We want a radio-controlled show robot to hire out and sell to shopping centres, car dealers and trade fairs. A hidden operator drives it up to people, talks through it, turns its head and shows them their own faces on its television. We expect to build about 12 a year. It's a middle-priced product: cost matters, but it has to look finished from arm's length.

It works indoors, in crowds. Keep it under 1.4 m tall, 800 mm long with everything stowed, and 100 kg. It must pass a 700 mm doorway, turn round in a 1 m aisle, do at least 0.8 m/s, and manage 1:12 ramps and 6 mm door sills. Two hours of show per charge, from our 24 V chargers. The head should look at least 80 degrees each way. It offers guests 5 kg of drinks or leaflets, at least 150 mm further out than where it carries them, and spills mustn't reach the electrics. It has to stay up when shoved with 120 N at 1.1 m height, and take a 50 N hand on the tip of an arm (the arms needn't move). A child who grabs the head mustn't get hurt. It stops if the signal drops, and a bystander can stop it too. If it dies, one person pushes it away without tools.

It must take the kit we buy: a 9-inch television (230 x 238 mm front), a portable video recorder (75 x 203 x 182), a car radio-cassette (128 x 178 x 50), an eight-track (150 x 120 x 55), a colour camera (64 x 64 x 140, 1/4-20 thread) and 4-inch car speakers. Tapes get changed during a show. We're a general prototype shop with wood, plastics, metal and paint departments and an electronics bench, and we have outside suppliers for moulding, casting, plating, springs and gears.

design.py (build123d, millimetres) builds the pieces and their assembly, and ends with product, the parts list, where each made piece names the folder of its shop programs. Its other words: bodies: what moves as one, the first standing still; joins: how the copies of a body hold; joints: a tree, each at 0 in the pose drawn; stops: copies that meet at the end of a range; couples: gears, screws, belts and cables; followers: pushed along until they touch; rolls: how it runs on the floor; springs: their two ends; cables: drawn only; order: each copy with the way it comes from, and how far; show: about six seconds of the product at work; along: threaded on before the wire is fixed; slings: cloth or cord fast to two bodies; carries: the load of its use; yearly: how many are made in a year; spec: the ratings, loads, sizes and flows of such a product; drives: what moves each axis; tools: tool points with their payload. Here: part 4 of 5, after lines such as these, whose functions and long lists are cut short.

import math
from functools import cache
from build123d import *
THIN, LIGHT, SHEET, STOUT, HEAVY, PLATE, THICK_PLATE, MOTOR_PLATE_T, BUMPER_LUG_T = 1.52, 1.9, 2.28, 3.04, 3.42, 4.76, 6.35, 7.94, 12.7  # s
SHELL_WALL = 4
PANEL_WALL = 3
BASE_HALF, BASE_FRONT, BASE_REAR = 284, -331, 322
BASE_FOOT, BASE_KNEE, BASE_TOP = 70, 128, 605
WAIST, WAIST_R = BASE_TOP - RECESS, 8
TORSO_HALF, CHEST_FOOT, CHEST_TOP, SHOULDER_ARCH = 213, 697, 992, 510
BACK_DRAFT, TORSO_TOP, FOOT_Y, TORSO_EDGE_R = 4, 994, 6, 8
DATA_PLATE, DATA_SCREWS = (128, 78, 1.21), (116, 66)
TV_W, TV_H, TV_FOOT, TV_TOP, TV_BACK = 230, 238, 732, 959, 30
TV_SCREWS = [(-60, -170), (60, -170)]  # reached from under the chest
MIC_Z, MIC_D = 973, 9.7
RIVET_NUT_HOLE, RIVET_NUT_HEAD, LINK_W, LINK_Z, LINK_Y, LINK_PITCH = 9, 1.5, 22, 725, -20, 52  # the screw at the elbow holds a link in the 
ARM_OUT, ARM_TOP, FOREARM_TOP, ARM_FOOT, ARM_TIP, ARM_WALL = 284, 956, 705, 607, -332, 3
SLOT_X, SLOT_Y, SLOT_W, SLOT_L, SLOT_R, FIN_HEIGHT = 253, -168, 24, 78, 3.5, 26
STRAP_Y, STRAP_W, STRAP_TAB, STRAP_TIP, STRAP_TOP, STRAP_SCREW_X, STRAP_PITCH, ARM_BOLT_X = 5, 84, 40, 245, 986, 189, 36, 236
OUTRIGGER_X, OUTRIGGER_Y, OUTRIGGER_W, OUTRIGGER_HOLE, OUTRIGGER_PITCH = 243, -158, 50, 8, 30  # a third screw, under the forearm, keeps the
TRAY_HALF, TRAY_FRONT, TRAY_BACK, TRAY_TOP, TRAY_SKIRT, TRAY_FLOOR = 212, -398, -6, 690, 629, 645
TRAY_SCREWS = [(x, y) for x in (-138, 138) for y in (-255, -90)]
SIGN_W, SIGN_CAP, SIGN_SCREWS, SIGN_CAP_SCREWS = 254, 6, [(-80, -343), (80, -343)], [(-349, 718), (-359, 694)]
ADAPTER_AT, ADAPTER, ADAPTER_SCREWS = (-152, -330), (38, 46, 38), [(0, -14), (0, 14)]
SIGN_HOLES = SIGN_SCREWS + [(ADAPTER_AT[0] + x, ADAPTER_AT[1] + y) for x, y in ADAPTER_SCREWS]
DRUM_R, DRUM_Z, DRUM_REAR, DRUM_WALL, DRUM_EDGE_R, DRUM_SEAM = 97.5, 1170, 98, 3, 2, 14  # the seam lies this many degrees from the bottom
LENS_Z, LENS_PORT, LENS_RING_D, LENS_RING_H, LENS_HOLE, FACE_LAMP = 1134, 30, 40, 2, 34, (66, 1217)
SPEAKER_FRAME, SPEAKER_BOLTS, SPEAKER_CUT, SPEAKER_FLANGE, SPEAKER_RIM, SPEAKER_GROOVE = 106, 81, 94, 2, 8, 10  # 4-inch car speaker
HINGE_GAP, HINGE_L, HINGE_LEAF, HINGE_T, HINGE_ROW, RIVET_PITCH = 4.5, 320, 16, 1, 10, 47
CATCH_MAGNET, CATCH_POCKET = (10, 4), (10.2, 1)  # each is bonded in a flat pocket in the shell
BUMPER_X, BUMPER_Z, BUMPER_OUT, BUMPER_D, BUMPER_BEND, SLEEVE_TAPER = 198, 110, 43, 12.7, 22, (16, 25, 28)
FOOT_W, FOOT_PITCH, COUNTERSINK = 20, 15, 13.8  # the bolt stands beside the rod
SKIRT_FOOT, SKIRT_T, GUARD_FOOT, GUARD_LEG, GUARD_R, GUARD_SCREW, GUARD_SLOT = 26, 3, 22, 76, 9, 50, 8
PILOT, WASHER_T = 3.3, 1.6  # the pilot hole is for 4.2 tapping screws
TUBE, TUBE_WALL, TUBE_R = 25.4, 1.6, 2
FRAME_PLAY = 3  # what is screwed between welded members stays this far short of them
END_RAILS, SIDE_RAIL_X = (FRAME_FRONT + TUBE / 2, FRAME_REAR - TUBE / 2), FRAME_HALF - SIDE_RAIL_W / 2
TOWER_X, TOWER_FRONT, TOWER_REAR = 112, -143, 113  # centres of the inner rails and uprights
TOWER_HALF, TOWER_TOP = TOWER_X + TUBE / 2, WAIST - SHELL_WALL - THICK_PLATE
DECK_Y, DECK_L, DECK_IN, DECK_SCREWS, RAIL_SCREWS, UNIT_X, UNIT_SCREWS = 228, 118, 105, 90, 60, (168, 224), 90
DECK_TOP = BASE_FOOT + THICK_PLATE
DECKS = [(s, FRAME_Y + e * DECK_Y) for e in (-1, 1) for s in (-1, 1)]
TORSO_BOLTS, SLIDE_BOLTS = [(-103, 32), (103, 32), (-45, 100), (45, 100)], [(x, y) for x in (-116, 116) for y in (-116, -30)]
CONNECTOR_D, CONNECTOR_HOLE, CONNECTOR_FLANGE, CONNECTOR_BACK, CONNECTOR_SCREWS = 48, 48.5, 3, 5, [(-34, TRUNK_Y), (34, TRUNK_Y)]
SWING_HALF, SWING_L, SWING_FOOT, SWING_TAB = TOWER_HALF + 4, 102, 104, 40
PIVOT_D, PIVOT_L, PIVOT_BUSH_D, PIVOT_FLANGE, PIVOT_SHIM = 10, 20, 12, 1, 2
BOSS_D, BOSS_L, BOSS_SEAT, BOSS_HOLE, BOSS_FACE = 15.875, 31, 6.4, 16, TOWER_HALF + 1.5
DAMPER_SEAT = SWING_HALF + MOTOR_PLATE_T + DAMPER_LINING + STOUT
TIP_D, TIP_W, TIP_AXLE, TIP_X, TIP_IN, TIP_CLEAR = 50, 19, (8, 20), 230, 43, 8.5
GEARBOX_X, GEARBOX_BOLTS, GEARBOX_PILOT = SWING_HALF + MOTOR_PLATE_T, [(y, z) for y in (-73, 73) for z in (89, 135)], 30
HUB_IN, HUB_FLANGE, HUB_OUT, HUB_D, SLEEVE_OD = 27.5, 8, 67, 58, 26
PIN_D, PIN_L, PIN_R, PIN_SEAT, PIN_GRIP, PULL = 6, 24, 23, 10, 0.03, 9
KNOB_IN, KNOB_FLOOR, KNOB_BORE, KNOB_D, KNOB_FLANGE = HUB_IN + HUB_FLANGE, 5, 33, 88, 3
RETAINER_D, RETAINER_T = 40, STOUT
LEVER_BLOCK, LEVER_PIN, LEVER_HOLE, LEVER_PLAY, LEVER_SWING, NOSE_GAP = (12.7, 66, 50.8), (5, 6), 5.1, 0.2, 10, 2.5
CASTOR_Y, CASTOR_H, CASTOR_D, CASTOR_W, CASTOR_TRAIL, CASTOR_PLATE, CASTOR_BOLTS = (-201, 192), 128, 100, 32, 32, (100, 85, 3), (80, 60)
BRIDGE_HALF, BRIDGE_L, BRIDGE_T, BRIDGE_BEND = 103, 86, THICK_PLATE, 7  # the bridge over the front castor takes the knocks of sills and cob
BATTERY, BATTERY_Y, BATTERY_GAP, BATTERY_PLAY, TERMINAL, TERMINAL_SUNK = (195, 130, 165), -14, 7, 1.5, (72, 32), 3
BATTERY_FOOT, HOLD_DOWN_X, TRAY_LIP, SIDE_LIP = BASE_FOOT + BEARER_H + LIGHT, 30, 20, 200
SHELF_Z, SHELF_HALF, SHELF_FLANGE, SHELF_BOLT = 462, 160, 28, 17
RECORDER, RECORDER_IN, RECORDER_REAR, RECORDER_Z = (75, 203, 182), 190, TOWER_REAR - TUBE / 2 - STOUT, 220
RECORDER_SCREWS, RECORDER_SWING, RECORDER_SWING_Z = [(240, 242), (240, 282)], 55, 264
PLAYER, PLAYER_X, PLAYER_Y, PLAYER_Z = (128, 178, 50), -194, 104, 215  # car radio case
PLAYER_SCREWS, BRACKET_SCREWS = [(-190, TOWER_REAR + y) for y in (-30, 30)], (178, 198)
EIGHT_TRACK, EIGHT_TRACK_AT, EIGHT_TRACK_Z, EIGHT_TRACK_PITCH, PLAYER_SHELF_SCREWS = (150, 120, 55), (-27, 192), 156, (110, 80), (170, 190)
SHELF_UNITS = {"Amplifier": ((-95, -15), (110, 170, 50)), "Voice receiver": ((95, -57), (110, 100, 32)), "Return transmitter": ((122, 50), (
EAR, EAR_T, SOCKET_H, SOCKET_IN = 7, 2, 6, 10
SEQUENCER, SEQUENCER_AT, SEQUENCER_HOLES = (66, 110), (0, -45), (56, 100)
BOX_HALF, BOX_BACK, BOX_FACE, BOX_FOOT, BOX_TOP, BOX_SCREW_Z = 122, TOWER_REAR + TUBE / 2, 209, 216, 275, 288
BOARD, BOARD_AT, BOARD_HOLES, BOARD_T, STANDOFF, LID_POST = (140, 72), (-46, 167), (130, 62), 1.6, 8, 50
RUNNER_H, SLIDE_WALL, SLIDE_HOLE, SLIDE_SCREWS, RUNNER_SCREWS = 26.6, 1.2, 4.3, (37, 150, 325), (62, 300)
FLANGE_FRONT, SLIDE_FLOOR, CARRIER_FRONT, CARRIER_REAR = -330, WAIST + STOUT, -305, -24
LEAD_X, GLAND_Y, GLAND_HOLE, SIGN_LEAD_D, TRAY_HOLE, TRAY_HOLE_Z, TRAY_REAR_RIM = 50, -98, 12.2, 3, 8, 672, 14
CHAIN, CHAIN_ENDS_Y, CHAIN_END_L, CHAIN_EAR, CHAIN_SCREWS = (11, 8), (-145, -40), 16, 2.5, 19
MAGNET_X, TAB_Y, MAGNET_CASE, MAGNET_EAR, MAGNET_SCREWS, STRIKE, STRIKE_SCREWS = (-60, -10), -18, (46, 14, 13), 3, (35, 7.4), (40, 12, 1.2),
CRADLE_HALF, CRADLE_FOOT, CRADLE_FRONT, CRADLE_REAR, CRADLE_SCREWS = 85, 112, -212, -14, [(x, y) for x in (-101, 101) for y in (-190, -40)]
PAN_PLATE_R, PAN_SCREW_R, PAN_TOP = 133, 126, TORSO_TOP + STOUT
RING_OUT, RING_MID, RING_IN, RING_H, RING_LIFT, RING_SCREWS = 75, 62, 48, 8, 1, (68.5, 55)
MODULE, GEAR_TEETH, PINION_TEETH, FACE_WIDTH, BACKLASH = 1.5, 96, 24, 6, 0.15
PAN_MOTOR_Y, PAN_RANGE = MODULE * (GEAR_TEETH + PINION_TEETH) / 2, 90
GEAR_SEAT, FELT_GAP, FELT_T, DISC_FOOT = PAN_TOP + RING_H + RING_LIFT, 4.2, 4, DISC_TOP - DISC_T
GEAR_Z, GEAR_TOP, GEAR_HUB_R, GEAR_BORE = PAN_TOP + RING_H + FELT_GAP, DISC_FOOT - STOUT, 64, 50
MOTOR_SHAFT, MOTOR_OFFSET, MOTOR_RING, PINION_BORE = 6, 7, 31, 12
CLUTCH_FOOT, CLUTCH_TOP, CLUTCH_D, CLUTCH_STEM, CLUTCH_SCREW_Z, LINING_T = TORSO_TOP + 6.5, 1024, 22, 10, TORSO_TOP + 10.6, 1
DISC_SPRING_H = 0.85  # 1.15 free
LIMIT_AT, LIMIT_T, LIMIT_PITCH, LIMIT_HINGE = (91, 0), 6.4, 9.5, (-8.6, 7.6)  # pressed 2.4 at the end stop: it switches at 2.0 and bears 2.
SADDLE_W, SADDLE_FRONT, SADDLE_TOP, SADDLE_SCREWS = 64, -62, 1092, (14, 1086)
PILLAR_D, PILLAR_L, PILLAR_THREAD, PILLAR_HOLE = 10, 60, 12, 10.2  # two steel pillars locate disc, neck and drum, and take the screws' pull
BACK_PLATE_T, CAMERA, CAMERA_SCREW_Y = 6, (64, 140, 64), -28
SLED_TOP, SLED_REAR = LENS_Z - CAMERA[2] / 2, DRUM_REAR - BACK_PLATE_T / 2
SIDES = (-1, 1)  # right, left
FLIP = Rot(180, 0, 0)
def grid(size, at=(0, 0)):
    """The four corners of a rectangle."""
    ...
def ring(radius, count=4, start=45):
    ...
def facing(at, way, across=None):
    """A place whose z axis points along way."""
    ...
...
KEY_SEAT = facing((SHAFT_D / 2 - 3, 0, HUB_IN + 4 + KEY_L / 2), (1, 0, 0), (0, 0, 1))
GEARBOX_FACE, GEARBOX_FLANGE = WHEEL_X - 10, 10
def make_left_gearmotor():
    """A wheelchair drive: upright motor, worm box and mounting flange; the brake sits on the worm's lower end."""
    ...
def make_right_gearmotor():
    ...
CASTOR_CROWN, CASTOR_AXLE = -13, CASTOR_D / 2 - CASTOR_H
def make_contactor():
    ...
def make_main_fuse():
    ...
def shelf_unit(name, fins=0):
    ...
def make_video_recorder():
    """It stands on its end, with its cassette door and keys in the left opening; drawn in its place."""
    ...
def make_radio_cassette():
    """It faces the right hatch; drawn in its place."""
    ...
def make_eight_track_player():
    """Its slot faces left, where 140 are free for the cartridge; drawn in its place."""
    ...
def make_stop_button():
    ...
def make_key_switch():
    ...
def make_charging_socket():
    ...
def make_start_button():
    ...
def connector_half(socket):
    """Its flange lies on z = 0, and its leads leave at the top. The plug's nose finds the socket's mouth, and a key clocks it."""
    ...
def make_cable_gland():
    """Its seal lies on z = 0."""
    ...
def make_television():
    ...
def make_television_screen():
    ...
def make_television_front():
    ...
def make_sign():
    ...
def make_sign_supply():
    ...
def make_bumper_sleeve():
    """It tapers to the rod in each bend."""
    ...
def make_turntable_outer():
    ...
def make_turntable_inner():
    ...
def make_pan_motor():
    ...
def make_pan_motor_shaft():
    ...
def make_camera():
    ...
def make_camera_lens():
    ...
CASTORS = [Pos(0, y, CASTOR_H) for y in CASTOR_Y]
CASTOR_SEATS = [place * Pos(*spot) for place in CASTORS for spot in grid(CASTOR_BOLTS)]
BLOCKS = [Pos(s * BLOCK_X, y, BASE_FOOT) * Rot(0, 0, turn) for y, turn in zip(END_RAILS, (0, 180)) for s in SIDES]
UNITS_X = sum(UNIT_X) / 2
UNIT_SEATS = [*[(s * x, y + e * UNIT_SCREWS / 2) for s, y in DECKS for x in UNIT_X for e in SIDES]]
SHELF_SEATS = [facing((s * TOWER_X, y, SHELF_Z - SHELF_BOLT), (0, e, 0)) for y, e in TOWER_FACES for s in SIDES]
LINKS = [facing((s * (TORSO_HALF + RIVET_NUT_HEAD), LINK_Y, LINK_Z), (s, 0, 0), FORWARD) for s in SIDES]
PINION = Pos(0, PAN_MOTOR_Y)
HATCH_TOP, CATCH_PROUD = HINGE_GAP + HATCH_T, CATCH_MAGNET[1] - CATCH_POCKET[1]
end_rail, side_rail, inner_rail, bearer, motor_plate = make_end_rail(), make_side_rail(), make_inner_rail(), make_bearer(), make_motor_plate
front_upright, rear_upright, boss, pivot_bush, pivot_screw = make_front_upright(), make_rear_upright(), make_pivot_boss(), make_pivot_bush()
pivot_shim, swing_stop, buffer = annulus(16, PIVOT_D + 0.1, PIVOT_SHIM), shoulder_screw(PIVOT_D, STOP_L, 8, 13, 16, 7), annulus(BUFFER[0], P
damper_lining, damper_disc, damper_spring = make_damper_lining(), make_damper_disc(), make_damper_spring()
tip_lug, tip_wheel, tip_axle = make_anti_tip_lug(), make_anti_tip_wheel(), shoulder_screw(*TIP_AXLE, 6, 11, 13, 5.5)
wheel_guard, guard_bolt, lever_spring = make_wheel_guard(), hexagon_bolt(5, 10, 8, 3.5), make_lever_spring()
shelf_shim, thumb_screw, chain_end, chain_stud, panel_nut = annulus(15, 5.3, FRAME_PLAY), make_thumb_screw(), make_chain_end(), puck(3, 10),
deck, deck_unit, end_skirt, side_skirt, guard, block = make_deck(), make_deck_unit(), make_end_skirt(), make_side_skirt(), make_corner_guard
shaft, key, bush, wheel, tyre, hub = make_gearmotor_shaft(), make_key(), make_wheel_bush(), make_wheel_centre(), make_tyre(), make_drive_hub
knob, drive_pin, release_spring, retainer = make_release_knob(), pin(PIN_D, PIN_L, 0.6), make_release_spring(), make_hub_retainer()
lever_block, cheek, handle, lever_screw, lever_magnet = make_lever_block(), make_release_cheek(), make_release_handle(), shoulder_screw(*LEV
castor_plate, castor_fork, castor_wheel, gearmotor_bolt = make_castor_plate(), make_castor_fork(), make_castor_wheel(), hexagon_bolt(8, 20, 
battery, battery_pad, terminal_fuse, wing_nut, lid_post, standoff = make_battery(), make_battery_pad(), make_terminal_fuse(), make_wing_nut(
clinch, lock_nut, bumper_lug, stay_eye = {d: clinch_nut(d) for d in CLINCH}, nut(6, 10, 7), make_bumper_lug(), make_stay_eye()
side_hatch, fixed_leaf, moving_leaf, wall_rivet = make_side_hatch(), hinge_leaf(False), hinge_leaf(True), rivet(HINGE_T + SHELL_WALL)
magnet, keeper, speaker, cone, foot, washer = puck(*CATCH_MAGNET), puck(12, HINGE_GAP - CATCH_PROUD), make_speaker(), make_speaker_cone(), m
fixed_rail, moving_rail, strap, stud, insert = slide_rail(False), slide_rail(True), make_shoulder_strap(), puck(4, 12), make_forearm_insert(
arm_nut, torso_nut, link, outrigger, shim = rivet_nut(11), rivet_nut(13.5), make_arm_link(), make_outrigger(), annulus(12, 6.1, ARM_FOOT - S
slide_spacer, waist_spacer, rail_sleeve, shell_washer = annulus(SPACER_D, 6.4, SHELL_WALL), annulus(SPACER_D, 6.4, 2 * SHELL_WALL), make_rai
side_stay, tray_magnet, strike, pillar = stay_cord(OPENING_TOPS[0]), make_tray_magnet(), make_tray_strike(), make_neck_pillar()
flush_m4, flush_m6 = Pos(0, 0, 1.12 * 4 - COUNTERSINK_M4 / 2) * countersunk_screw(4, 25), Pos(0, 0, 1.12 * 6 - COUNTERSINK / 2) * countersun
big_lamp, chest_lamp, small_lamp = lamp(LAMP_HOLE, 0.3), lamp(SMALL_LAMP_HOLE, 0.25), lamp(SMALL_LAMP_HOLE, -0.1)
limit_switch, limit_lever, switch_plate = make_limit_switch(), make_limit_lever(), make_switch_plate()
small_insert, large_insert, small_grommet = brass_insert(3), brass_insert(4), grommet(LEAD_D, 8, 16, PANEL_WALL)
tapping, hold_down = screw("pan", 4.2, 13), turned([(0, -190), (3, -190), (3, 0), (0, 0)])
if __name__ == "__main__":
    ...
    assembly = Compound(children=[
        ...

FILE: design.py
        *[facing((s * (TIP_X - MOTOR_PLATE_T / 2), y, TIP_CLEAR + TIP_D / 2), (e, 0, 0), (0, e, 0)) * tip_lug for e, y in zip(SIDES, TIP_Y) for s in SIDES],  # Anti-tip lug
        *[axle * Pos(0, 0, (TIP_AXLE[1] - TIP_W) / 2) * tip_wheel for axle in TIP_AXLES],  # Anti-tip wheel
        *[axle * tip_axle for axle in TIP_AXLES],  # Anti-tip axle

        Pos(0, CASTOR_Y[1]) * make_swing_arm(),  # Swing arm-1
        *[facing((s * (SWING_HALF + MOTOR_PLATE_T / 2), 0, 0), (1, 0, 0)) * motor_plate for s in SIDES],  # Motor plate
        *[place * Pos(0, 0, GEARBOX_X - BOSS_FACE) * pivot_bush for place in PIVOTS],  # Pivot bush
        *[place * Pos(0, 0, PIVOT_L - BOSS_SEAT - PIVOT_SHIM) * pivot_shim for place in PIVOTS],  # Pivot shim
        *[place * Pos(0, 0, -BOSS_SEAT) * pivot_screw for place in PIVOTS],  # Pivot screw
        *[place * Pos(0, 0, -BOSS_SEAT) * swing_stop for place in SWING_STOPS],  # Swing stop
        *[place * buffer for place in SWING_STOPS],  # Swing buffer
        *[place * Pos(0, 0, GEARBOX_X - BOSS_FACE) * damper_lining for place in SWING_STOPS],  # Damper lining
        *[place * Pos(0, 0, DAMPER_SEAT - STOUT - BOSS_FACE) * damper_disc for place in SWING_STOPS],  # Damper disc
        *[place * Pos(0, 0, DAMPER_SEAT - BOSS_FACE) * damper_spring for place in SWING_STOPS],  # Damper spring
        Pos() * make_right_gearmotor(),  # Right gearmotor-1
        Pos() * make_left_gearmotor(),  # Left gearmotor-1
        *[facing((s * (GEARBOX_X + GEARBOX_FLANGE), y, z), (s, 0, 0)) * gearmotor_bolt for s in SIDES for y, z in GEARBOX_BOLTS],  # Gearmotor bolt
        *[axle * shaft for axle in AXLES],  # Gearmotor shaft
        *[axle * KEY_SEAT * key for axle in AXLES],  # Shaft key
        *[axle * bush for axle in AXLES],  # Wheel bush
        *[axle * wheel for axle in AXLES],  # Wheel centre
        *[axle * tyre for axle in AXLES],  # Tyre
        *[axle * hub for axle in AXLES],  # Drive hub
        *[axle * knob for axle in AXLES],  # Release knob
        *[axle * Pos(x, y, KNOB_IN + PIN_SEAT - PIN_L) * drive_pin for axle in AXLES for x, y in WHEEL_PINS],  # Drive pin
        *[axle * Pos(0, 0, KNOB_IN + KNOB_FLOOR) * release_spring for axle in AXLES],  # Release spring
        *[axle * Pos(0, 0, HUB_OUT) * retainer for axle in AXLES],  # Hub retainer
        *[axle * Pos(0, 0, HUB_OUT + RETAINER_T) * screw("button", 6, 12) for axle in AXLES],  # Hub screw
        *[turn * wheel_guard for turn in TURNS],  # Wheel guard
        *[seat * guard_bolt for seat in WHEEL_GUARD_SEATS],  # Wheel guard bolt
        *[lever * lever_block for lever in LEVERS],  # Lever block
        *[lever * seat * screw("button", 5, 12) for lever in LEVERS for seat in BLOCK_SEATS],  # Lever block screw
        *[lever * MAGNET_FLOOR * lever_magnet for lever in LEVERS],  # Lever magnet
        *[lever * SPRING_FLOOR * lever_spring for lever in LEVERS],  # Lever spring
        *[lever * REST_SEAT * screw("button", 4, 25) for lever in LEVERS],  # Rest screw
        *[lever * Pos(0, e * (LEVER_BLOCK[1] / 2 + LEVER_PLAY + PLATE / 2)) * Rot(90, 0, 0) * cheek for lever in LEVERS for e in SIDES],  # Release cheek
        *[lever * HANDLE * handle for lever in LEVERS],  # Release handle
        *[lever * seat * lever_screw for lever in LEVERS for seat in LEVER_PINS],  # Lever screw

        *[place * castor_plate for place in CASTORS],  # Castor plate
        *[place * castor_fork for place in CASTORS],  # Castor fork
        *[place * facing((0, CASTOR_TRAIL, CASTOR_AXLE), (1, 0, 0)) * castor_wheel for place in CASTORS],  # Castor wheel
        *[place * Pos(*spot, wall) * screw("button", 8, 20) for place, wall in zip(CASTORS, (BRIDGE_T, HEAVY)) for spot in grid(CASTOR_BOLTS)],  # Castor bolt
        *[seat * Pos(0, 0, -CASTOR_PLATE[2]) * FLIP * nut(8, 13, 9.2) for seat in CASTOR_SEATS],  # Castor nut

        *[Pos(0, y, BASE_FOOT) * Rot(0, 0, 90 - 90 * s) * deck for s, y in DECKS],  # Deck
        *[Pos(s * TOWER_X, y + e * DECK_SCREWS / 2, DECK_TOP) * tapping for s, y in DECKS for e in SIDES],  # Deck screw
        *[Pos(s * SIDE_RAIL_X, y + e * RAIL_SCREWS / 2, BASE_FOOT - TUBE) * FLIP * screw("socket", 5, 35) for s, y in DECKS for e in SIDES],  # Rail screw
        *[Pos(s * UNITS_X, y, DECK_TOP) * deck_unit for s, y in DECKS[:2]],  # Motor controller
        Pos(-UNITS_X, DECKS[2][1], DECK_TOP) * Rot(0, 0, 180) * deck_unit,  # Converter-1
        Pos(UNIT_X[0], DECKS[3][1], DECK_TOP) * make_contactor(),  # Contactor-1
        Pos(UNIT_X[1], DECKS[3][1], DECK_TOP) * make_main_fuse(),  # Main fuse-1
        *[Pos(x, y, DECK_TOP + EAR_T) * screw("pan", 4, 8) for x, y in UNIT_SEATS],  # Unit screw
        *[place * end_skirt for place in END_SKIRTS],  # End skirt
        *[place * side_skirt for place in SIDE_SKIRTS],  # Side skirt
        *[place * Pos(0, 0, SKIRT_T) * tapping for place in END_SKIRTS + SIDE_SKIRTS],  # Skirt screw
        *[place * guard for place in GUARDS],  # Corner guard
        *[place * seat * tapping for place in GUARDS for seat in GUARD_SCREWS],  # Guard screw

        *[place * battery_pad for place in BATTERY_PADS],  # Battery pad
        *[place * battery for place in BATTERIES],  # Battery
        *[place * Pos(*TERMINALS[1]) * terminal_fuse for place in BATTERIES],  # Terminal fuse
        Pos(0, BATTERY_Y, BATTERY_FOOT + BATTERY[2]) * make_battery_clamp(),  # Battery clamp-1
        *[Pos(s * HOLD_DOWN_X, BATTERY_Y, BATTERY_FOOT + BATTERY[2] + 14) * hold_down for s in SIDES],  # Battery rod
        *[Pos(s * HOLD_DOWN_X, BATTERY_Y, BATTERY_FOOT + BATTERY[2] + STOUT) * Rot(0, 0, 90) * wing_nut for s in SIDES],  # Battery clamp nut
        Pos(0, 0, SHELF_Z) * make_upper_shelf(),  # Upper shelf-1
        *[seat * Pos(0, 0, -TUBE / 2 - SHEET - play) * FLIP * clinch[5] for seat, play in zip(SHELF_SEATS, (FRAME_PLAY, FRAME_PLAY, 0, 0))],  # Shelf nut
        *[seat * Pos(0, 0, -TUBE / 2) * FLIP * shelf_shim for seat in SHELF_SEATS[:2]],  # Shelf shim
        *[seat * Pos(0, 0, TUBE_WALL - TUBE / 2) * screw("socket", 5, 12) for seat in SHELF_SEATS],  # Shelf bolt
        *[Pos(x, y, SHELF_Z - SHEET) * FLIP * clinch[4] for x, y in SHELF_SCREWS],  # Unit nut
        Pos(*SHELF_UNITS["Amplifier"][0], SHELF_Z) * shelf_unit("Amplifier", 12),  # Amplifier-1
        Pos(*SHELF_UNITS["Voice receiver"][0], SHELF_Z) * shelf_unit("Voice receiver"),  # Voice receiver-1
        Pos(*SHELF_UNITS["Return transmitter"][0], SHELF_Z) * shelf_unit("Return transmitter"),  # Return transmitter-1
        Pos(*SHELF_UNITS["Radio receiver"][0], SHELF_Z) * shelf_unit("Radio receiver"),  # Radio receiver-1
        *[Pos(x, y, SHELF_Z + EAR_T) * screw("pan", 4, 8) for x, y in SHELF_SCREWS],  # Shelf screw
        *[Pos(x, y, SHELF_Z - SHEET) * standoff for x, y in grid(SEQUENCER_HOLES, SEQUENCER_AT)],  # Shelf standoff
        Pos(*SEQUENCER_AT, SHELF_Z - SHEET + STANDOFF) * make_sequencer_board(),  # Sequencer board-1
        *[Pos(x, y, SHELF_Z - SHEET + STANDOFF + BOARD_T) * screw("pan", 3, 6) for x, y in grid(SEQUENCER_HOLES, SEQUENCER_AT)],  # Board screw
        Pos() * make_recorder_bracket(),  # Recorder bracket-1
        Pos() * make_video_recorder(),  # Video recorder-1
        *[seat * Pos(0, 0, STOUT) * thumb_screw for seat in RECORDER_SEATS],  # Recorder screw
        *[seat * tapping for seat in RECORDER_BRACKET_SEATS],  # Recorder bracket screw
        Pos() * make_player_bracket(),  # Player bracket-1
        *[facing((-TOWER_HALF - STOUT, TOWER_REAR, z), (-1, 0, 0)) * tapping for z in BRACKET_SCREWS],  # Bracket screw
        Pos() * make_radio_cassette(),  # Radio cassette-1
        *[Pos(x, y, PLAYER_Z - STOUT) * FLIP * screw("pan", 4, 8) for x, y in PLAYER_SCREWS],  # Player screw
        Pos() * make_player_shelf(),  # Player shelf-1
        *[seat * tapping for seat in PLAYER_SHELF_SEATS],  # Player shelf screw
        Pos() * make_eight_track_player(),  # Eight-track player-1
        *[Pos(x, y, EIGHT_TRACK_Z - SHEET) * FLIP * screw("pan", 4, 8) for x, y in EIGHT_TRACK_SCREWS],  # Eight-track screw

        Pos() * make_control_box(),  # Control box-1
        *[Pos(x, y, BOX_FOOT) * standoff for x, y in grid(BOARD_HOLES, BOARD_AT)],  # Box standoff
        Pos(*BOARD_AT, BOX_FOOT + STANDOFF) * make_control_board(),  # Control board-1
        *[Pos(x, y, LID_Z - LID_POST) * lid_post for x, y in grid(BOARD_HOLES, BOARD_AT)],  # Lid post
        Pos(0, 0, LID_Z) * make_control_box_lid(),  # Control box lid-1
        *[Pos(x, y, LID_Z + LID_T) * screw("pan", 3, 8) for x, y in grid(BOARD_HOLES, BOARD_AT)],  # Lid screw
        BOX_SWITCHES[0] * make_key_switch(),  # Key switch-1
        BOX_SWITCHES[1] * make_charging_socket(),  # Charging socket-1
        BOX_SWITCHES[0] * Pos(0, 0, -SHEET) * FLIP * nut(22, 27, 4),  # Switch nut-1
        BOX_SWITCHES[1] * Pos(0, 0, -SHEET) * FLIP * panel_nut,  # Socket nut-1
        BOX_SWITCHES[2] * make_start_button(),  # Start button-1
        BOX_SWITCHES[2] * Pos(0, 0, -SHEET) * FLIP * panel_nut,  # Socket nut-2
        *[facing((s * TOWER_X, BOX_BACK + SHEET, BOX_SCREW_Z), REARWARD) * tapping for s in SIDES],  # Box screw
        CONNECTORS[0] * connector_half(True),  # Waist socket-1
        CONNECTORS[1] * connector_half(False),  # Waist plug-1
        *[place * Pos(x, 0, CONNECTOR_FLANGE) * screw("pan", 3, 8) for place in CONNECTORS for x, _ in CONNECTOR_SCREWS],  # Connector screw

        Pos() * make_base_shell(),  # Base shell-1
        *[place * block for place in BLOCKS],  # Mounting block
        *[place * Pos(0, 0, -TUBE) * FLIP * shell_washer for place in BLOCKS],  # Shell washer
        *[place * Pos(0, 0, -TUBE - PLATE) * FLIP * screw("socket", 6, 45) for place in BLOCKS],  # Shell bolt
        Pos(LEAD_X, GLAND_Y, WAIST - SHELL_WALL) * FLIP * make_cable_gland(),  # Cable gland-1
        Pos(LEAD_X, GLAND_Y, WAIST) * nut(12, 17, 4),  # Gland nut-1
        *[hinge * fixed_leaf for hinge in HINGES],  # Hinge wall leaf
        *[hinge * moving_leaf for hinge in HINGES],  # Hinge hatch leaf
        *[hinge * Pos(x, y, HINGE_T) * wall_rivet for hinge in HINGES for x, y in WALL_RIVETS],  # Wall rivet
        *[hinge * Pos(x, y, HINGE_GAP - HINGE_T) * FLIP * clinch[3] for hinge in HINGES[:2] for x, y in HATCH_SCREWS],  # Hatch nut
        *[hinge * Pos(x, y, HATCH_TOP) * screw("button", 3, 6) for hinge in HINGES[:2] for x, y in HATCH_SCREWS],  # Hatch screw
        HINGES[0] * Pos(0, 0, HATCH_TOP) * Rot(0, 180, 0) * side_hatch,  # Side hatch-1
        HINGES[1] * Pos(0, 0, HINGE_GAP) * side_hatch,  # Side hatch-2
        HINGES[2] * Pos(0, 0, HINGE_GAP) * make_rear_hatch(),  # Rear hatch-1
        *[place * Pos(0, 0, -CATCH_POCKET[1]) * magnet for place in CATCHES],  # Catch magnet
        *[place * Pos(0, 0, CATCH_PROUD) * keeper for place in CATCHES],  # Catch keeper
        *[place * stay_eye for place in STAY_EYES],  # Stay eye
        *[place * side_stay for place in STAY_KNOTS[:2]],  # Side stay
        STAY_KNOTS[2] * stay_cord(OPENING_TOPS[2]),  # Rear stay-1
        Pos() * make_front_panel(),  # Front panel-1
        *[place * Pos(0, 0, -PANEL_WALL) * large_insert for place in PANEL_SCREWS],  # Panel insert
        *[place * screw("pan", 4, 8) for place in PANEL_SCREWS],  # Panel screw
        *[place * speaker for place in SPEAKERS],  # Speaker
        *[place * cone for place in SPEAKERS],  # Speaker cone
        *[place * Pos(0, 0, SPEAKER_FLANGE) * screw("pan", 4, 12) for place in SPEAKER_SCREWS],  # Speaker screw
        *[place * Pos(0, 0, -PANEL_WALL) * FLIP * nut(4, 7, 5) for place in SPEAKER_SCREWS],  # Speaker nut
        Pos(0, BASE_FRONT, BUMPER_Z) * make_bumper(),  # Bumper-1
        Pos(0, BASE_FRONT, BUMPER_Z) * make_bumper_sleeve(),  # Bumper sleeve-1
        *[place * foot for place in BUMPER_FEET],  # Bumper foot
        *[place * Pos(0, 0, COUNTERSINK / 2 - 1.12 * 6) * FLIP * countersunk_screw(6, 12) for place in BUMPER_FEET],  # Bumper screw
        *[place * Pos(0, 0, PLATE) * screw("button", 6, 20) for place in BUMPER_BOLTS],  # Bumper bolt

        Pos() * make_slide_base(),  # Slide base-1
        *[Pos(x, y, WAIST - SHELL_WALL) * slide_spacer for x, y in SLIDE_BOLTS],  # Slide spacer
        *[seat * FLIP * stud for seat in OUTRIGGER_SEATS],  # Outrigger stud
        *[turn * Pos(0, s * OUTRIGGER_Y) * outrigger for s, turn in zip(SIDES, TURNS)],  # Outrigger
        *[seat * Pos(0, 0, -2 * STOUT) * FLIP * nut(4, 7, 5) for seat in OUTRIGGER_SEATS],  # Outrigger nut
        *[place * fixed_rail for place in SLIDES],  # Slide outer rail
        *[place * moving_rail for place in SLIDES],  # Slide inner rail
        *[seat * Pos(0, 0, -STOUT) * FLIP * clinch[4] for seat in OUTER_RAIL_SEATS],  # Outer rail nut
        *[seat * Pos(0, 0, SLIDE_WALL) * screw("wafer", 4, 8) for seat in OUTER_RAIL_SEATS],  # Outer rail screw
        *[seat * Pos(0, 0, -SHEET) * FLIP * clinch[4] for seat in INNER_RAIL_SEATS],  # Inner rail nut
        *[seat * Pos(0, 0, SLIDE_WALL) * screw("wafer", 4, 8) for seat in INNER_RAIL_SEATS],  # Inner rail screw
        *[Pos(x, y, SLIDE_FLOOR) * screw("button", 6, 16) for x, y in SLIDE_BOLTS],  # Slide bolt
        *[place * tray_magnet for place in MAGNETS],  # Tray magnet
        *[seat * Pos(0, 0, MAGNET_EAR) * screw("pan", 3, 6) for seat in MAGNET_SEATS],  # Magnet screw
        CHAIN_ENDS[0] * chain_end,  # Chain end-1
        *[seat * Pos(0, 0, CHAIN_EAR) * screw("pan", 3, 5) for seat in FIXED_END_SEATS],  # Chain screw
        Pos() * make_tray_carrier(),  # Tray carrier-1
        CHAIN_ENDS[1] * chain_end,  # Chain end-2
        *[seat * Pos(0, 0, -SHEET) * chain_stud for seat in MOVING_END_SEATS],  # Chain stud
        *[seat * Pos(0, 0, CHAIN_EAR) * nut(3, 5.5, 4) for seat in MOVING_END_SEATS],  # Chain nut
        *[place * strike for place in STRIKES],  # Tray strike
        *[seat * Pos(0, 0, -SHEET) * FLIP * clinch[3] for seat in STRIKE_SEATS],  # Strike nut
        *[seat * Pos(0, 0, STRIKE[2]) * screw("pan", 3, 6) for seat in STRIKE_SEATS],  # Strike screw
        *[Pos(x, y, TRAY_FLOOR - PANEL_WALL - SHEET) * FLIP * clinch[4] for x, y in TRAY_SCREWS],  # Tray nut
        Pos() * make_tray(),  # Tray-1
        *[Pos(x, y, TRAY_FLOOR) * screw("pan", 4, 8) for x, y in TRAY_SCREWS],  # Tray screw
        TRAY_ENTRY * grommet(TRAY_HOLE + 0.8, SIGN_LEAD_D, 12, PANEL_WALL),  # Tray grommet-1
        Pos() * make_sign(),  # Sign-1
        Pos(*ADAPTER_AT, TRAY_FLOOR) * make_sign_supply(),  # Sign supply-1
        *[Pos(x, y, TRAY_FLOOR - PANEL_WALL) * FLIP * screw("pan", 4, 10) for x, y in SIGN_HOLES],  # Sign screw

        Pos() * make_torso(),  # Torso-1
        Pos(0, 0, WAIST + SHELL_WALL) * make_waist_plate(),  # Waist plate-1
        *[Pos(x, y, WAIST - SHELL_WALL) * waist_spacer for x, y in TORSO_BOLTS],  # Waist spacer
        *[Pos(x, y, WAIST + SHELL_WALL + THICK_PLATE) * screw("socket", 6, 25) for x, y in TORSO_BOLTS],  # Waist bolt
        *[place * big_lamp for place in BIG_LAMPS],  # Large lamp
        *[place * chest_lamp for place in SMALL_LAMPS],  # Chest lamp
        MIC * Pos(0, 0, -SHELL_WALL) * puck(MIC_D, 4.5),  # Microphone-1
        PAD * make_data_plate(),  # Data plate-1
        *[PAD * Pos(x, y) * small_insert for x, y in grid(DATA_SCREWS)],  # Data plate insert
        *[PAD * Pos(x, y, DATA_PLATE[2]) * screw("pan", 3, 6) for x, y in grid(DATA_SCREWS)],  # Data plate screw
        Pos() * make_television_cradle(),  # Television cradle-1
        *[Pos(x, y, CHEST_FOOT + SHELL_WALL + SHEET) * clinch[4] for x, y in CRADLE_SCREWS],  # Cradle nut
        *[Pos(x, y, CHEST_FOOT) * FLIP * screw("pan", 4, 10) for x, y in CRADLE_SCREWS],  # Cradle screw
        Pos() * make_television(),  # Television-1
        Pos() * make_television_screen(),  # Television screen-1
        Pos() * make_television_front(),  # Television front-1
        *[Pos(x, y, TV_FOOT - SHEET) * FLIP * screw("socket", 4, 10) for x, y in TV_SCREWS],  # Television screw
        *[hand * strap for hand in HANDS],  # Shoulder strap
        *[seat * large_insert for seat in STRAP_SEATS],  # Strap insert
        *[seat * Pos(0, 0, LIGHT) * screw("button", 4, 6) for seat in STRAP_SEATS],  # Strap screw
        *[hand * Pos(ARM_BOLT_X, 0, ARM_TOP - ARM_WALL - LIGHT) * FLIP * clinch[5] for hand in HANDS],  # Strap nut
        Pos() * make_right_arm(),  # Right arm-1
        Pos() * make_left_arm(),  # Left arm-1
        *[hand * Pos(ARM_BOLT_X, 0, ARM_TOP) * screw("button", 5, 8) for hand in HANDS],  # Shoulder bolt
        *[seat * arm_nut for seat in ARM_SEATS],  # Arm nut
        *[place * link for place in LINKS],  # Arm link
        *[place * FLIP * flush_m6 for place in LINKS],  # Link screw
        *[seat * torso_nut for seat in TORSO_SEATS],  # Torso nut
        *[seat * Pos(0, 0, RIVET_NUT_HEAD + PLATE) * screw("button", 6, 20) for seat in TORSO_SEATS],  # Arm screw
        *[Pos(x, y, ARM_FOOT) * FLIP * arm_nut for x, y in OUTRIGGERS],  # Forearm nut
        *[Pos(x, y, SLIDE_FLOOR) * shim for x, y in OUTRIGGERS],  # Forearm shim
        *[Pos(x, y, WAIST) * FLIP * washer for x, y in OUTRIGGERS],  # Forearm washer
        *[Pos(x, y, WAIST - WASHER_T) * FLIP * screw("button", 6, 20) for x, y in OUTRIGGERS],  # Forearm screw
        *[Pos(s * SLOT_X, SLOT_Y, FOREARM_TOP) * Rot(0, 0, 90 - 90 * s) * insert for s in SIDES],  # Forearm insert
        Pos() * make_collar(),  # Collar-1
        *[place * small_lamp for place in RING_LAMPS],  # Collar lamp
        *[place * screw("pan", 2.9, 6.5) for place in COLLAR_SCREWS],  # Collar screw

        Pos(0, 0, TORSO_TOP) * make_pan_plate(),  # Pan plate-1
        *[Pos(x, y, TORSO_TOP) * large_insert for x, y in ring(PAN_SCREW_R)],  # Pan plate insert
        *[Pos(x, y, PAN_TOP) * screw("pan", 4, 8) for x, y in ring(PAN_SCREW_R)],  # Pan plate screw
        *[Pos(x, y, PAN_TOP) * small_grommet for x, y in PAN_LEADS],  # Pan plate grommet
        Pos(0, 0, PAN_TOP) * make_turntable_outer(),  # Turntable outer ring-1
        Pos(0, 0, PAN_TOP) * make_turntable_inner(),  # Turntable inner ring-1
        *[Pos(x, y, TORSO_TOP) * FLIP * screw("pan", 4, 10) for x, y in ring(RING_SCREWS[0])],  # Ring screw
        Pos(0, 0, PAN_TOP + RING_H) * make_felt_ring(),  # Felt ring-1
        Pos() * make_pan_gear(),  # Pan gear-1
        *[Pos(x, y, DISC_FOOT) * flush_m4 for x, y in ring(RING_SCREWS[1])],  # Gear screw
        PINION * Pos(0, 0, TORSO_TOP) * make_pan_motor(),  # Pan motor-1
        PINION * Pos(0, 0, TORSO_TOP) * make_pan_motor_shaft(),  # Pan motor shaft-1
        *[Pos(x, y, PAN_TOP) * screw("pan", 3, 6) for x, y in PAN_MOTOR_SCREWS],  # Pan motor screw
        PINION * make_clutch_hub(),  # Clutch hub-1
        PINION * facing((0, MOTOR_SHAFT / 2 - 0.5 + 6, CLUTCH_SCREW_Z), REARWARD) * make_set_screw(),  # Clutch set screw-1
        PINION * Pos(0, 0, GEAR_Z - LINING_T) * make_clutch_lining(),  # Clutch lining-1
        PINION * Pos(0, 0, GEAR_Z) * Rot(0, 0, 180 / PINION_TEETH) * make_pinion(),  # Pinion-1
        PINION * Pos(0, 0, GEAR_Z + FACE_WIDTH) * make_disc_spring(),  # Disc spring-1
        PINION * Pos(0, 0, GEAR_Z + FACE_WIDTH + DISC_SPRING_H) * nut(CLUTCH_STEM, 16, 5),  # Clutch nut-1
        PINION * Pos(0, 0, GEAR_Z + FACE_WIDTH + DISC_SPRING_H + 5) * nut(CLUTCH_STEM, 12, 2),  # Clutch lock nut-1
        *[place * limit_switch for place in LIMITS],  # Limit switch
        *[place * limit_lever for place in LIMITS],  # Limit lever
        *[Pos(x, y, PAN_TOP + LIMIT_T) * screw("pan", 2, 12) for x, y in LIMIT_SCREWS],  # Limit screw
        *[Pos(s * LIMIT_AT[0], LIMIT_AT[1], TORSO_TOP - SHEET) * switch_plate for s in SIDES],  # Switch plate
        *[Pos(x, y, PAN_TOP) * screw("socket", 6, 12) for x, y in STOP_SCREWS],  # Stop screw
        *[Pos(x, y, TORSO_TOP) * FLIP * lock_nut for x, y in STOP_SCREWS],  # Stop nut

        Pos(0, 0, DISC_FOOT) * make_turntable_disc(),  # Turntable disc-1
        Pos() * make_striker(),  # Striker-1
        *[Pos(x, y, DISC_FOOT) * pillar for x, y in PILLARS],  # Neck pillar
        *[Pos(x, y, GEAR_TOP) * FLIP * screw("socket", 5, 12) for x, y in PILLARS],  # Pillar screw
        Pos() * make_neck(),  # Neck-1
        Pos() * make_head_drum(),  # Head drum-1
        Pos() * make_head_face(),  # Head face-1
        on_face(0, LENS_Z) * make_lens_ring(),  # Lens ring-1
        *[place * chest_lamp for place in HEAD_LAMPS],  # Head lamp
        Pos() * make_saddle(),  # Saddle-1
        *[Pos(x, y, SADDLE_TOP) * screw("socket", 5, 16) for x, y in PILLARS],  # Neck screw
        Pos() * make_camera_sled(),  # Camera sled-1
        Pos(0, 0, SLED_TOP) * make_camera(),  # Camera-1

        facing((0, -CAMERA[1] / 2, LENS_Z), FORWARD) * make_camera_lens(),  # Camera lens-1
        Pos(0, CAMERA_SCREW_Y, SLED_TOP - THIN) * FLIP * screw("socket", 6.35, 8),  # Tripod screw-1
        facing((0, DRUM_REAR + BACK_PLATE_T / 2, DRUM_Z), FORWARD) * make_head_back(),  # Head back-1
        STOP_BUTTON * make_stop_button(),  # Stop button-1
        STOP_BUTTON * Pos(0, 0, -BACK_PLATE_T) * FLIP * nut(22, 27, 4),  # Button nut-1
        *[facing((s * SADDLE_SCREWS[0], DRUM_REAR + BACK_PLATE_T / 2, SADDLE_SCREWS[1]), REARWARD) * screw("pan", 4, 16) for s in SIDES],  # Head screw
    ])


# ---------------------------------------------------------------- product
STEEL, ALUMINIUM_SHEET, ALUMINIUM_BAR, ACETAL = "mild steel S235", "aluminium 5052-H32", "aluminium 6061-T6", "acetal (POM)"
WHITE, BLACK, GLOSS = "#f3f2ec paint", "black paint", "#08080a plastic"
ABOVE, BELOW, RIGHT, LEFT = (0, 0, 1), (0, 0, -1), (-1, 0, 0), (1, 0, 0)
HAND_NAMES = ("right", "left")
HATCH_NAMES, HATCH_COPIES = ("right hatch", "left hatch", "rear hatch"), ("Side hatch-1", "Side hatch-2", "Rear hatch-1")
TIP_NAMES = [f"{end} {hand} anti-tip wheel" for end in ("front", "rear") for hand in HAND_NAMES]
STAY_COPIES = ("Side stay-1", "Side stay-2", "Rear stay-1")


def made(material, finish, *names):
    return {name: {"folder": name.lower().replace(" ", "_").replace("-", "_"), "material": material, "finish": finish} for name in names}


def standard(size, *names, **more):
    return {name: {"bought": size, **more} for name in names}


def bought(name, material, finish, grams, *threads):
    return {"bought": name, "material": material, "finish": finish, "grams": grams, **({"threads": list(threads)} if threads else {})}


def thread(male, d, pitch, start, end):
    return {"male": male, "d": d, "pitch": pitch, "from": list(start), "to": list(end)}


def tapped(d, pitch, spots, low, high):
    return [thread(False, d, pitch, (x, y, low), (x, y, high)) for x, y in spots]


def every(name, count, first=1):
    return [f"{name}-{k}" for k in range(first, first + count)]


def one(number, *names):
    return [f"{name}-{number}" for name in names]


def spot(place):
    return [round(v, 3) for v in (place.position if isinstance(place, Location) else Vector(place))]


def normal(place):
    return [round(v, 5) for v in Plane(place).z_dir]


def put(names, way=ABOVE, travel=60):
    return {"put": [names] if isinstance(names, str) else names, "from": [round(v, 5) for v in way], "travel": travel}


def led(names, *moves):
    """A step with several straight moves."""
    return {"put": [names] if isinstance(names, str) else names, "path": [[round(v, 3) for v in move] for move in moves]}


def each(name, places, travel=30, first=1):
    """The copies come in along the z axes of their places; those that come the same way share a step."""
    ways = {}
    for k, place in enumerate(places, first):
        ways.setdefault(tuple(normal(place)), []).append(f"{name}-{k}")
    return [put(names, way, travel) for way, names in ways.items()]


def group(name, first, *steps):
    return {"group": name, "steps": [{"put": [first] if isinstance(first, str) else first}, *steps]}


def sideways(name, count=1, travel=30, outward=True):
    """Copies that come from the right, and as many that come from the left."""
    return [put(every(name, count, 1 + k * count), (s if outward else -s, 0, 0), travel) for k, s in enumerate(SIDES)]


GEARMOTOR = "wheelchair gear motor 24 V 120 W, worm 32:1, 95 rpm, with spring-applied brake 1 N m"
CASTOR = "ball-race castor, grey rubber wheel 100 x 32, offset 32, holes 80 x 60, 70 kg"
PIANO_HINGE = "piano hinge 32 x 1, 320 long, brass"
SLIDE = "ball slide 35 x 350 with access holes, opens 245, 20 kg"
TELEVISION = "9-inch colour television 12 V 30 W"
SPEAKER = "car speaker 4 inch, 4 ohm, 10 W"
TURNTABLE = "ball turntable ring 150 x 96, aluminium, tapped M4"
PAN_MOTOR = "spur gear motor 12 V 5 W, 35 rpm, 0.7 N m, 37 mm round, 6 mm D shaft"
LIMIT_SWITCH = "roller-lever limit switch 20 x 10, 5 A"
COLOUR_CAMERA = "colour video camera 12 V 4 W with lens"

PIECES = {
    **made("PA6", WHITE, "Base shell", "Torso", "Right arm", "Left arm"),
    **made("ABS", WHITE, "Front panel", "Tray", "Collar", "Rear hatch", "Turntable disc"),
    **made("acrylic", GLOSS, "Side hatch", "Head drum", "Head face", "Head back"),
    **made("acrylic", "clear", "Control box lid", "Stay eye"),
    **made(ACETAL, GLOSS, "Neck"),
    **made(ACETAL, "white plastic", "Pan gear"),
    **made("PETG", GLOSS, "Forearm insert"),
    **made("rubber EPDM", "black rubber", "End skirt", "Side skirt"),
    **made("foam", "dark grey foam", "Battery pad"),
    **made("felt", "grey felt", "Felt ring"),
    **made("cork", "cork", "Clutch lining", "Damper lining"),
    **made(STEEL, BLACK, "End rail", "Side rail", "Inner rail", "Bearer", "Motor plate", "Front upright", "Rear upright", "Top plate", "Battery tray", "Castor bridge", "Pivot boss", "Bumper lug",
           "Swing arm", "Anti-tip lug", "Release cheek", "Release handle", "Rail sleeve", "Corner guard", "Shoulder strap", "Outrigger", "Battery clamp"),
    **made(STEEL, WHITE, "Arm link"),
    **made(STEEL, "zinc steel", "Hub retainer", "Shell washer", "Damper disc", "Striker", "Switch plate"),
    **made("structural steel S355", "chrome", "Bumper", "Bumper foot"),
    **made("steel C45", "blackened steel", "Drive hub"),
    **made("spring steel", "spring steel", "Release spring", "Lever spring", "Damper spring"),
    **made("brass C360", "brass", "Pinion", "Clutch hub"),
    **made(ALUMINIUM_SHEET, "aluminium", "Deck", "Wheel guard", "Upper shelf", "Recorder bracket", "Player bracket", "Player shelf", "Control box", "Slide base", "Tray carrier", "Waist plate", "Television cradle", "Pan plate", "Camera sled"),
    **made(ALUMINIUM_SHEET, "dark grey paint", "Data plate"),
    **made(ALUMINIUM_BAR, "aluminium", "Wheel centre", "Release knob", "Lever block", "Mounting block", "Saddle"),
    **made(ALUMINIUM_BAR, BLACK, "Lens ring"),
    **made("FR4", "green", "Control board", "Sequencer board"),

    # screws in tapped metal on the drives, the chassis and the head go in with removable thread locker
    **standard("ISO4017 M8x20", "Gearmotor bolt"),
    **standard("ISO4017 M5x10", "Wheel guard bolt"),
    **standard("ISO7380 M8x20", "Castor bolt"),
    **standard("ROD M6x190", "Battery rod"),
    **standard("DIN315 M6", "Battery clamp nut"),
    **standard("ISO7040 M6", "Stop nut"),
    **standard("ISO4762 M6x45", "Shell bolt"),
    **standard("ISO10642 M6x20", "Link screw"),
    **standard("ISO10642 M6x12", "Bumper screw"),
    **standard("ISO10642 M4x25", "Gear screw"),
    **standard("ISO4762 M6x25", "Waist bolt"),
    **standard("ISO4762 M6x12", "Stop screw"),
    **standard("ISO4762 M5x35", "Rail screw"),
    **standard("ISO4762 M5x16", "Neck screw"),
    **standard("ISO4762 M5x12", "Pillar screw", "Shelf bolt"),
    **standard("ISO4762 M4x10", "Television screw"),
    **standard("ISO7380 M6x20", "Bumper bolt", "Forearm screw"),
    **standard("ISO7380 M6x20", "Arm screw", finish="zinc steel"),
    **standard("ISO7380 M6x16", "Slide bolt"),
    **standard("ISO7380 M6x12", "Hub screw"),
    **standard("ISO7380 M5x12", "Lever block screw"),
    **standard("ISO7380 M5x8", "Shoulder bolt"),
    **standard("ISO7380 M4x25", "Rest screw"),
    **standard("ISO7380 M4x6", "Strap screw", finish="blackened steel"),
    **standard("ISO7380 M3x6", "Hatch screw"),
    **standard("ISO7045 M4x12", "Speaker screw"),
    **standard("ISO7045 M4x16", "Head screw", finish="blackened steel"),
    **standard("ISO7045 M4x10", "Sign screw", "Cradle screw", "Ring screw"),
    **standard("ISO7045 M4x8", "Unit screw", "Shelf screw", "Player screw", "Eight-track screw", "Tray screw", "Panel screw", "Pan plate screw"),
    **standard("ISO7045 M3x8", "Lid screw", "Connector screw"),
    **standard("ISO7045 M3x6", "Board screw", "Pan motor screw", "Data plate screw", "Magnet screw", "Strike screw"),
    **standard("ISO7045 M3x5", "Chain screw"),
    **standard("ISO7045 M2x12", "Limit screw"),
    **standard("ISO4026 M3x6", "Clutch set screw"),
    **standard("TAPPING 4.2x13", "Deck screw", "Bracket screw", "Recorder bracket screw", "Player shelf screw", "Box screw"),
    **standard("TAPPING 2.9x6.5", "Collar screw"),
    **standard("TAPPING 4.2x13", "Skirt screw", "Guard screw", finish="blackened steel"),
    **standard("INSERT M4x4", "Panel insert", "Pan plate insert", "Strap insert"),
    **standard("INSERT M3x4", "Data plate insert"),
    **standard("ISO10511 M3", "Chain nut"),
    **standard("ISO10511 M4", "Speaker nut", "Outrigger nut"),
    **standard("ISO7040 M8", "Castor nut"),
    **standard("ISO4035 M10x0.75", "Clutch nut"),
    **standard("ISO2338 6x24", "Drive pin"),
    **standard("CLINCH M6", "Battery nut"),
    **standard("CLINCH M5", "Shelf nut", "Strap nut"),
    **standard("CLINCH M4", "Unit nut", "Outer rail nut", "Inner rail nut", "Tray nut", "Cradle nut"),
    **standard("CLINCH M3", "Hatch nut", "Strike nut"),
    **standard("STANDOFF M3x8", "Shelf standoff", "Box standoff"),
    **standard("STUD M4x12", "Outrigger stud"),
    **standard("STUD M3x10", "Chain stud"),
    **standard("RIVET 3x5", "Wall rivet"),
    **standard("MAGNET 10x4", "Catch magnet"),
    "Lever magnet": bought("neodymium pot magnet 20 x 6, 90 N", "neodymium magnet in a mild steel pot", "nickel", 14),
    "Recorder screw": bought("knurled thumb screw M4 x 10, with collar, head 16 x 9.5", "stainless steel 303", "stainless steel", 8.5, thread(True, 4, 0.7, (0, 0, 0), (0, 0, -10))),
    "Forearm washer": bought("large washer ISO7093 M6, 18 x 1.6, zinc steel", "mild steel", "zinc steel", 2.8),
    "Slide spacer": bought("round spacer 10 x 6.4 x 4, steel", "mild steel", "zinc steel", 1.5),
    "Waist spacer": bought("round spacer 10 x 6.4 x 8, steel", "mild steel", "zinc steel", 2.9),
    "Neck pillar": bought("round standoff M5 x 60, female-female, 10 outside, steel", "mild steel", "zinc steel", 33, *[thread(False, 5, 0.8, (0, 0, z), (0, 0, z + way * PILLAR_THREAD)) for z, way in ((0, 1), (PILLAR_L, -1))]),
    "Torso nut": bought("blind rivet nut M6, flat head, sheet 3-5.5, steel, as set", "zinc steel", "zinc steel", 4.7, thread(False, 6, 1, (0, 0, -7), (0, 0, -13.5))),
    **{name: bought("braided nylon cord 1.5 mm, knotted at both ends", "nylon cord", "white nylon cord", 0.5) for name in ("Side stay", "Rear stay")},
    **{name: bought("wafer-head screw M4 x 8, head 8 x 1.5", "zinc steel", "zinc steel", 1.2, thread(True, 4, 0.7, (0, 0, 0), (0, 0, -8))) for name in ("Outer rail screw", "Inner rail screw")},
    **{name: bought("blind rivet nut M6, flat head, sheet 0.5-3, steel, as set", "zinc steel", "zinc steel", 4.3, thread(False, 6, 1, (0, 0, -4.5), (0, 0, -11))) for name in ("Arm nut", "Forearm nut")},
    "Pan plate grommet": {**bought("push-in rubber grommet for a 12 mm hole, 12 x 8, 3 mm panel", "rubber", "black rubber", 1), "flexible": True},
    "Tray grommet": {**bought("push-in sealing grommet for an 8 mm hole, tight on a 3 mm cable, 3 mm panel, IP67", "rubber", "black rubber", 0.4), "flexible": True},
    "Cable gland": bought("cable gland M12 x 1.5 with sealing ring, cable 2 to 5 mm, nylon, IP68", "PA6", "black plastic", 4, thread(True, 12, 1.5, (0, 0, 0), (0, 0, -9))),
    "Gland nut": bought("lock nut M12 x 1.5, nylon", "PA6", "black plastic", 1, thread(False, 12, 1.5, (0, 0, 0), (0, 0, 4))),
    "Chain end": bought("end bracket with half of a micro energy chain 11 x 8, radius 10, 160 long", "PA6-GF30", "black plastic", 5),
    "Catch keeper": bought("self-adhesive steel keeper disc 12 x 1.5", "zinc steel", "zinc steel", 1.3),
    "Tripod screw": bought("camera screw 1/4-20 x 8", "zinc steel", "zinc steel", 4, thread(True, 6.35, 1.27, (0, 0, 0), (0, 0, -8))),
    "Pivot screw": bought("shoulder screw 10 x 20, M8, ISO 7379, 12.9", "alloy steel 12.9", "blackened steel", 26.6, thread(True, 8, 1.25, (0, 0, -2.8), (0, 0, -13))),
    "Swing stop": bought("shoulder screw 10 x 40, M8, ISO 7379, 12.9", "alloy steel 12.9", "blackened steel", 38.9, thread(True, 8, 1.25, (0, 0, -2.8), (0, 0, -13))),
    "Anti-tip axle": bought("shoulder screw 8 x 20, M6, ISO 7379, 12.9", "alloy steel 12.9", "blackened steel", 15.3, thread(True, 6, 1, (0, 0, -2.5), (0, 0, -11))),
    "Anti-tip wheel": bought("wheelchair anti-tip wheel 50 x 19, bore 8, polyurethane, 60 kg", "polyurethane", "black plastic", 32),
    "Swing buffer": bought("rubber spacer bush 20 x 10 x 10, 70 Shore A", "rubber", "black rubber", 3),
    "Pivot shim": {"bought": "shim rings DIN 988 10 x 16, packed to 0.2 of end play: 2 thick, 0.5 to 3.5 as needed", "material": "mild steel", "finish": "steel"},
    "Shelf shim": {"bought": "shim washers 5.3 x 15, packed to the gap: 3 thick, 1 to 5 as needed", "material": "mild steel", "finish": "zinc steel"},
    "Lever screw": bought("shoulder screw 5 x 6, M4, ISO 7379, 12.9", "alloy steel 12.9", "blackened steel", 3.5, thread(True, 4, 0.7, (0, 0, -1.8), (0, 0, -8))),
    "Pivot bush": bought("flanged composite bush 10 x 12 x 9, flange 18", "mild steel strip with sintered bronze and PTFE lining", "tin-plated steel", 3.4),
    "Forearm shim": {"bought": "shim rings DIN 988 6 x 12, packed to the gap: 0.5 thick, up to 2 as needed", "material": "mild steel", "finish": "zinc steel"},
    "Tray magnet": bought("magnetic catch 46 x 14, 4 kg", "ferrite magnet between mild steel poles", "white plastic", 14.4),
    "Tray strike": bought("strike plate 40 x 12 x 1.2", "mild steel", "zinc steel", 4.2),
    "Clutch lock nut": bought("thin panel nut M10x0.75, hexagon 12, 2 thick, brass", "brass", "nickel", 0.9, thread(False, CLUTCH_STEM, 0.75, (0, 0, 0), (0, 0, 2))),
    "Lid post": bought("hexagon standoff M3 x 50, male and female, brass", "brass", "brass", 11, thread(True, 3, 0.5, (0, 0, 0), (0, 0, -6)), thread(False, 3, 0.5, (0, 0, LID_POST), (0, 0, LID_POST - 8))),
    **{name: bought("panel nut M22 x 1", "nylon", "black plastic", 1.5, thread(False, 22, 1, (0, 0, 0), (0, 0, 4))) for name in ("Switch nut", "Button nut")},
    "Socket nut": bought("panel nut M16 x 1", "brass", "nickel", 3, thread(False, 16, 1, (0, 0, 0), (0, 0, 3))),
    "Shaft key": bought("parallel key DIN6885 A 5 x 5 x 25, steel C45", "steel C45", "steel", 4.7),
    "Wheel bush": bought("flanged sintered bush 20 x 26 x 25", "sintered bronze", "bronze", 42),
    "Disc spring": {**bought("disc spring DIN 2093 C, 20 x 10.2 x 0.5, 254 N", "spring steel", "blackened steel", 0.9), "flexible": True},
    "Tyre": bought("solid press-on tyre 200 x 50", "rubber", "black rubber", 620),
    "Bumper sleeve": bought("foam grip 28 x 12.7 with tapered ends", "foam", "black rubber", 30),

    "Right gearmotor": bought(GEARMOTOR, "aluminium", "dark grey paint", 4400),
    "Left gearmotor": bought(GEARMOTOR, "aluminium", "dark grey paint", 4400),
    "Gearmotor shaft": bought(GEARMOTOR, "steel C45", "steel", 300, thread(False, 6, 1, (0, 0, HUB_OUT - 0.5), (0, 0, HUB_OUT - 11.5))),
    "Castor plate": bought(CASTOR, "zinc steel", "zinc steel", 295),
    "Castor fork": bought(CASTOR, "zinc steel", "zinc steel", 304),
    "Castor wheel": bought(CASTOR, "rubber", "grey", 208),
    "Hinge wall leaf": bought(PIANO_HINGE, "brass", "brass", 68),
    "Hinge hatch leaf": bought(PIANO_HINGE, "brass", "brass", 56),
    "Slide outer rail": bought(SLIDE, "zinc steel", "zinc steel", 150),
    "Slide inner rail": bought(SLIDE, "zinc steel", "zinc steel", 113),
    "Turntable outer ring": bought(TURNTABLE, "aluminium", "aluminium", 135, *tapped(4, 0.7, ring(RING_SCREWS[0]), 0, RING_H)),
    "Turntable inner ring": bought(TURNTABLE, "aluminium", "aluminium", 110, *tapped(4, 0.7, ring(RING_SCREWS[1]), RING_LIFT, RING_LIFT + RING_H)),
    "Pan motor": bought(PAN_MOTOR, "steel", "zinc steel", 163, *tapped(3, 0.5, [(x, y - PAN_MOTOR_Y) for x, y in PAN_MOTOR_SCREWS], -3.5, 0)),
    "Pan motor shaft": bought(PAN_MOTOR, "steel", "steel", 7),
    "Limit switch": bought(LIMIT_SWITCH, "pbt", "black plastic", 1.6),
    "Limit lever": bought(LIMIT_SWITCH, "stainless steel 301", "stainless steel", 0.25),

    "Battery": bought("sealed lead-acid battery 12 V 33 Ah, U1 case with handle, sunk M6 terminals", "ABS", "dark grey plastic", 10500, *[thread(False, 6, 1, (x, y, z), (x, y, z - 10)) for x, y, z in TERMINALS]),
    "Terminal fuse": bought("battery terminal fuse 60 A 58 V, M6, with insulating boot", "PA6-GF30", "red plastic", 45, thread(True, 6, 1, (0, 0, 0), (0, 0, -8))),
    "Motor controller": bought("reversing speed controller 24 V 25 A for servo pulses, with brake output and charger inhibit input; stops on loss of signal, and starts only from neutral", "aluminium", "black anodised", 340),
    "Converter": bought("DC converter 24 V to 12 V 15 A, with low-battery cut-off", "aluminium", "black anodised", 420),
    "Contactor": bought("contactor 24 V 80 A with coil diode, two auxiliary contacts 5 A and terminal cover", "PA6-GF30", "black plastic", 320),
    "Main fuse": bought("three-way fuse block with cover, a 50 A, a 10 A and a 5 A fuse", "PA6-GF30", "black plastic", 70),
    "Stop button": bought("emergency stop button 22 mm, latching, 24 V 3 A", "PA6", "red plastic", 45, thread(True, 22, 1, (0, 0, 0), (0, 0, -13))),
    "Start button": bought("push button 16 mm, momentary, normally open, 24 V 3 A", "stainless steel 304", "stainless steel", 16, thread(True, 16, 1, (0, 0, 0), (0, 0, -13))),
    "Waist socket": bought("keyed blind-mate panel socket 48 mm, 37 poles, 7.5 A", "PBT-GF30", "black plastic", 45),
    "Waist plug": bought("keyed blind-mate panel plug 48 mm, 37 poles, 7.5 A", "PBT-GF30", "black plastic", 55),
    "Key switch": bought("key switch 22 mm, 24 V 16 A", "zinc", "chrome", 70, thread(True, 22, 1, (0, 0, 0), (0, 0, -13))),
    "Charging socket": bought("keyed circular socket 16 mm, 3 poles, 7 A", "zinc", "nickel", 12, thread(True, 16, 1, (0, 0, 0), (0, 0, -13))),
    "Radio receiver": bought("eight-channel radio-control receiver 12 V with switched outputs and a fail-safe relay", "ABS", "black plastic", 55),
    "Voice receiver": bought("wireless microphone receiver 12 V 2 W", "steel", "black paint", 300),
    "Return transmitter": bought("wireless microphone transmitter 12 V 1 W", "ABS", "black plastic", 80),
    "Amplifier": bought("amplifier with mixer 12 V, 4 x 10 W", "aluminium", "black anodised", 750),
    "Video recorder": bought("portable compact video cassette recorder 12 V 6 W with remote socket", "ABS", "silver plastic", 2400,
                             *[thread(False, 4, 0.7, (x, RECORDER_REAR, z), (x, RECORDER_REAR - 8, z)) for x, z in RECORDER_SCREWS]),
    "Radio cassette": bought("car radio with auto-reverse cassette deck 12 V 8 W", "steel", "dark grey paint", 1100, *tapped(4, 0.7, PLAYER_SCREWS, PLAYER_Z, PLAYER_Z + 8)),
    "Eight-track player": bought("car eight-track player 12 V 8 W", "steel", "dark grey paint", 1200, *tapped(4, 0.7, EIGHT_TRACK_SCREWS, EIGHT_TRACK_Z, EIGHT_TRACK_Z + 8)),
    "Television": bought(TELEVISION, "ABS", "black plastic", 3500, *tapped(4, 0.7, TV_SCREWS, TV_FOOT, TV_FOOT + 10)),
    "Television screen": bought(TELEVISION, "glass", "#8b9090 plastic", 2100),
    "Television front": bought(TELEVISION, "ABS", "#c4c5c3 plastic", 150),
    "Speaker": bought(SPEAKER, "steel", "#d2d2d0 paint", 310),
    "Speaker cone": bought(SPEAKER, "paper", "#101010 plastic", 10),
    "Sign": bought("scrolling LED sign 5 V 6 W", "ABS", GLOSS, 620, *tapped(4, 0.7, SIGN_SCREWS, TRAY_FLOOR, TRAY_FLOOR + 9)),
    "Sign supply": bought("DC converter 12 V to 5 V 2 A, potted", "aluminium", "black anodised", 70, *tapped(4, 0.7, ADAPTER_SCREWS, 0, 9)),
    "Microphone": bought("electret microphone capsule 9.7 x 4.5", "aluminium", "black felt", 0.7),
    "Large lamp": bought("LED 5 mm green 20 mA in push-in rubber holder, 8 mm hole", "rubber", "#5d6f60 plastic", 1),
    **{name: bought("LED 3 mm green 20 mA in push-in rubber holder, 6 mm hole", "rubber", "#5d6f60 plastic", 0.5) for name in ("Chest lamp", "Head lamp")},
    "Collar lamp": bought("LED 3 mm green 20 mA in chrome holder, 6 mm hole", "brass", "#5d6f60 plastic", 1.5),
    "Camera": bought(COLOUR_CAMERA, "aluminium", "dark grey paint", 750, thread(False, 6.35, 1.27, (0, CAMERA_SCREW_Y, 0), (0, CAMERA_SCREW_Y, 8))),
    "Camera lens": bought(COLOUR_CAMERA, "aluminium", "#55585c paint", 110),
}
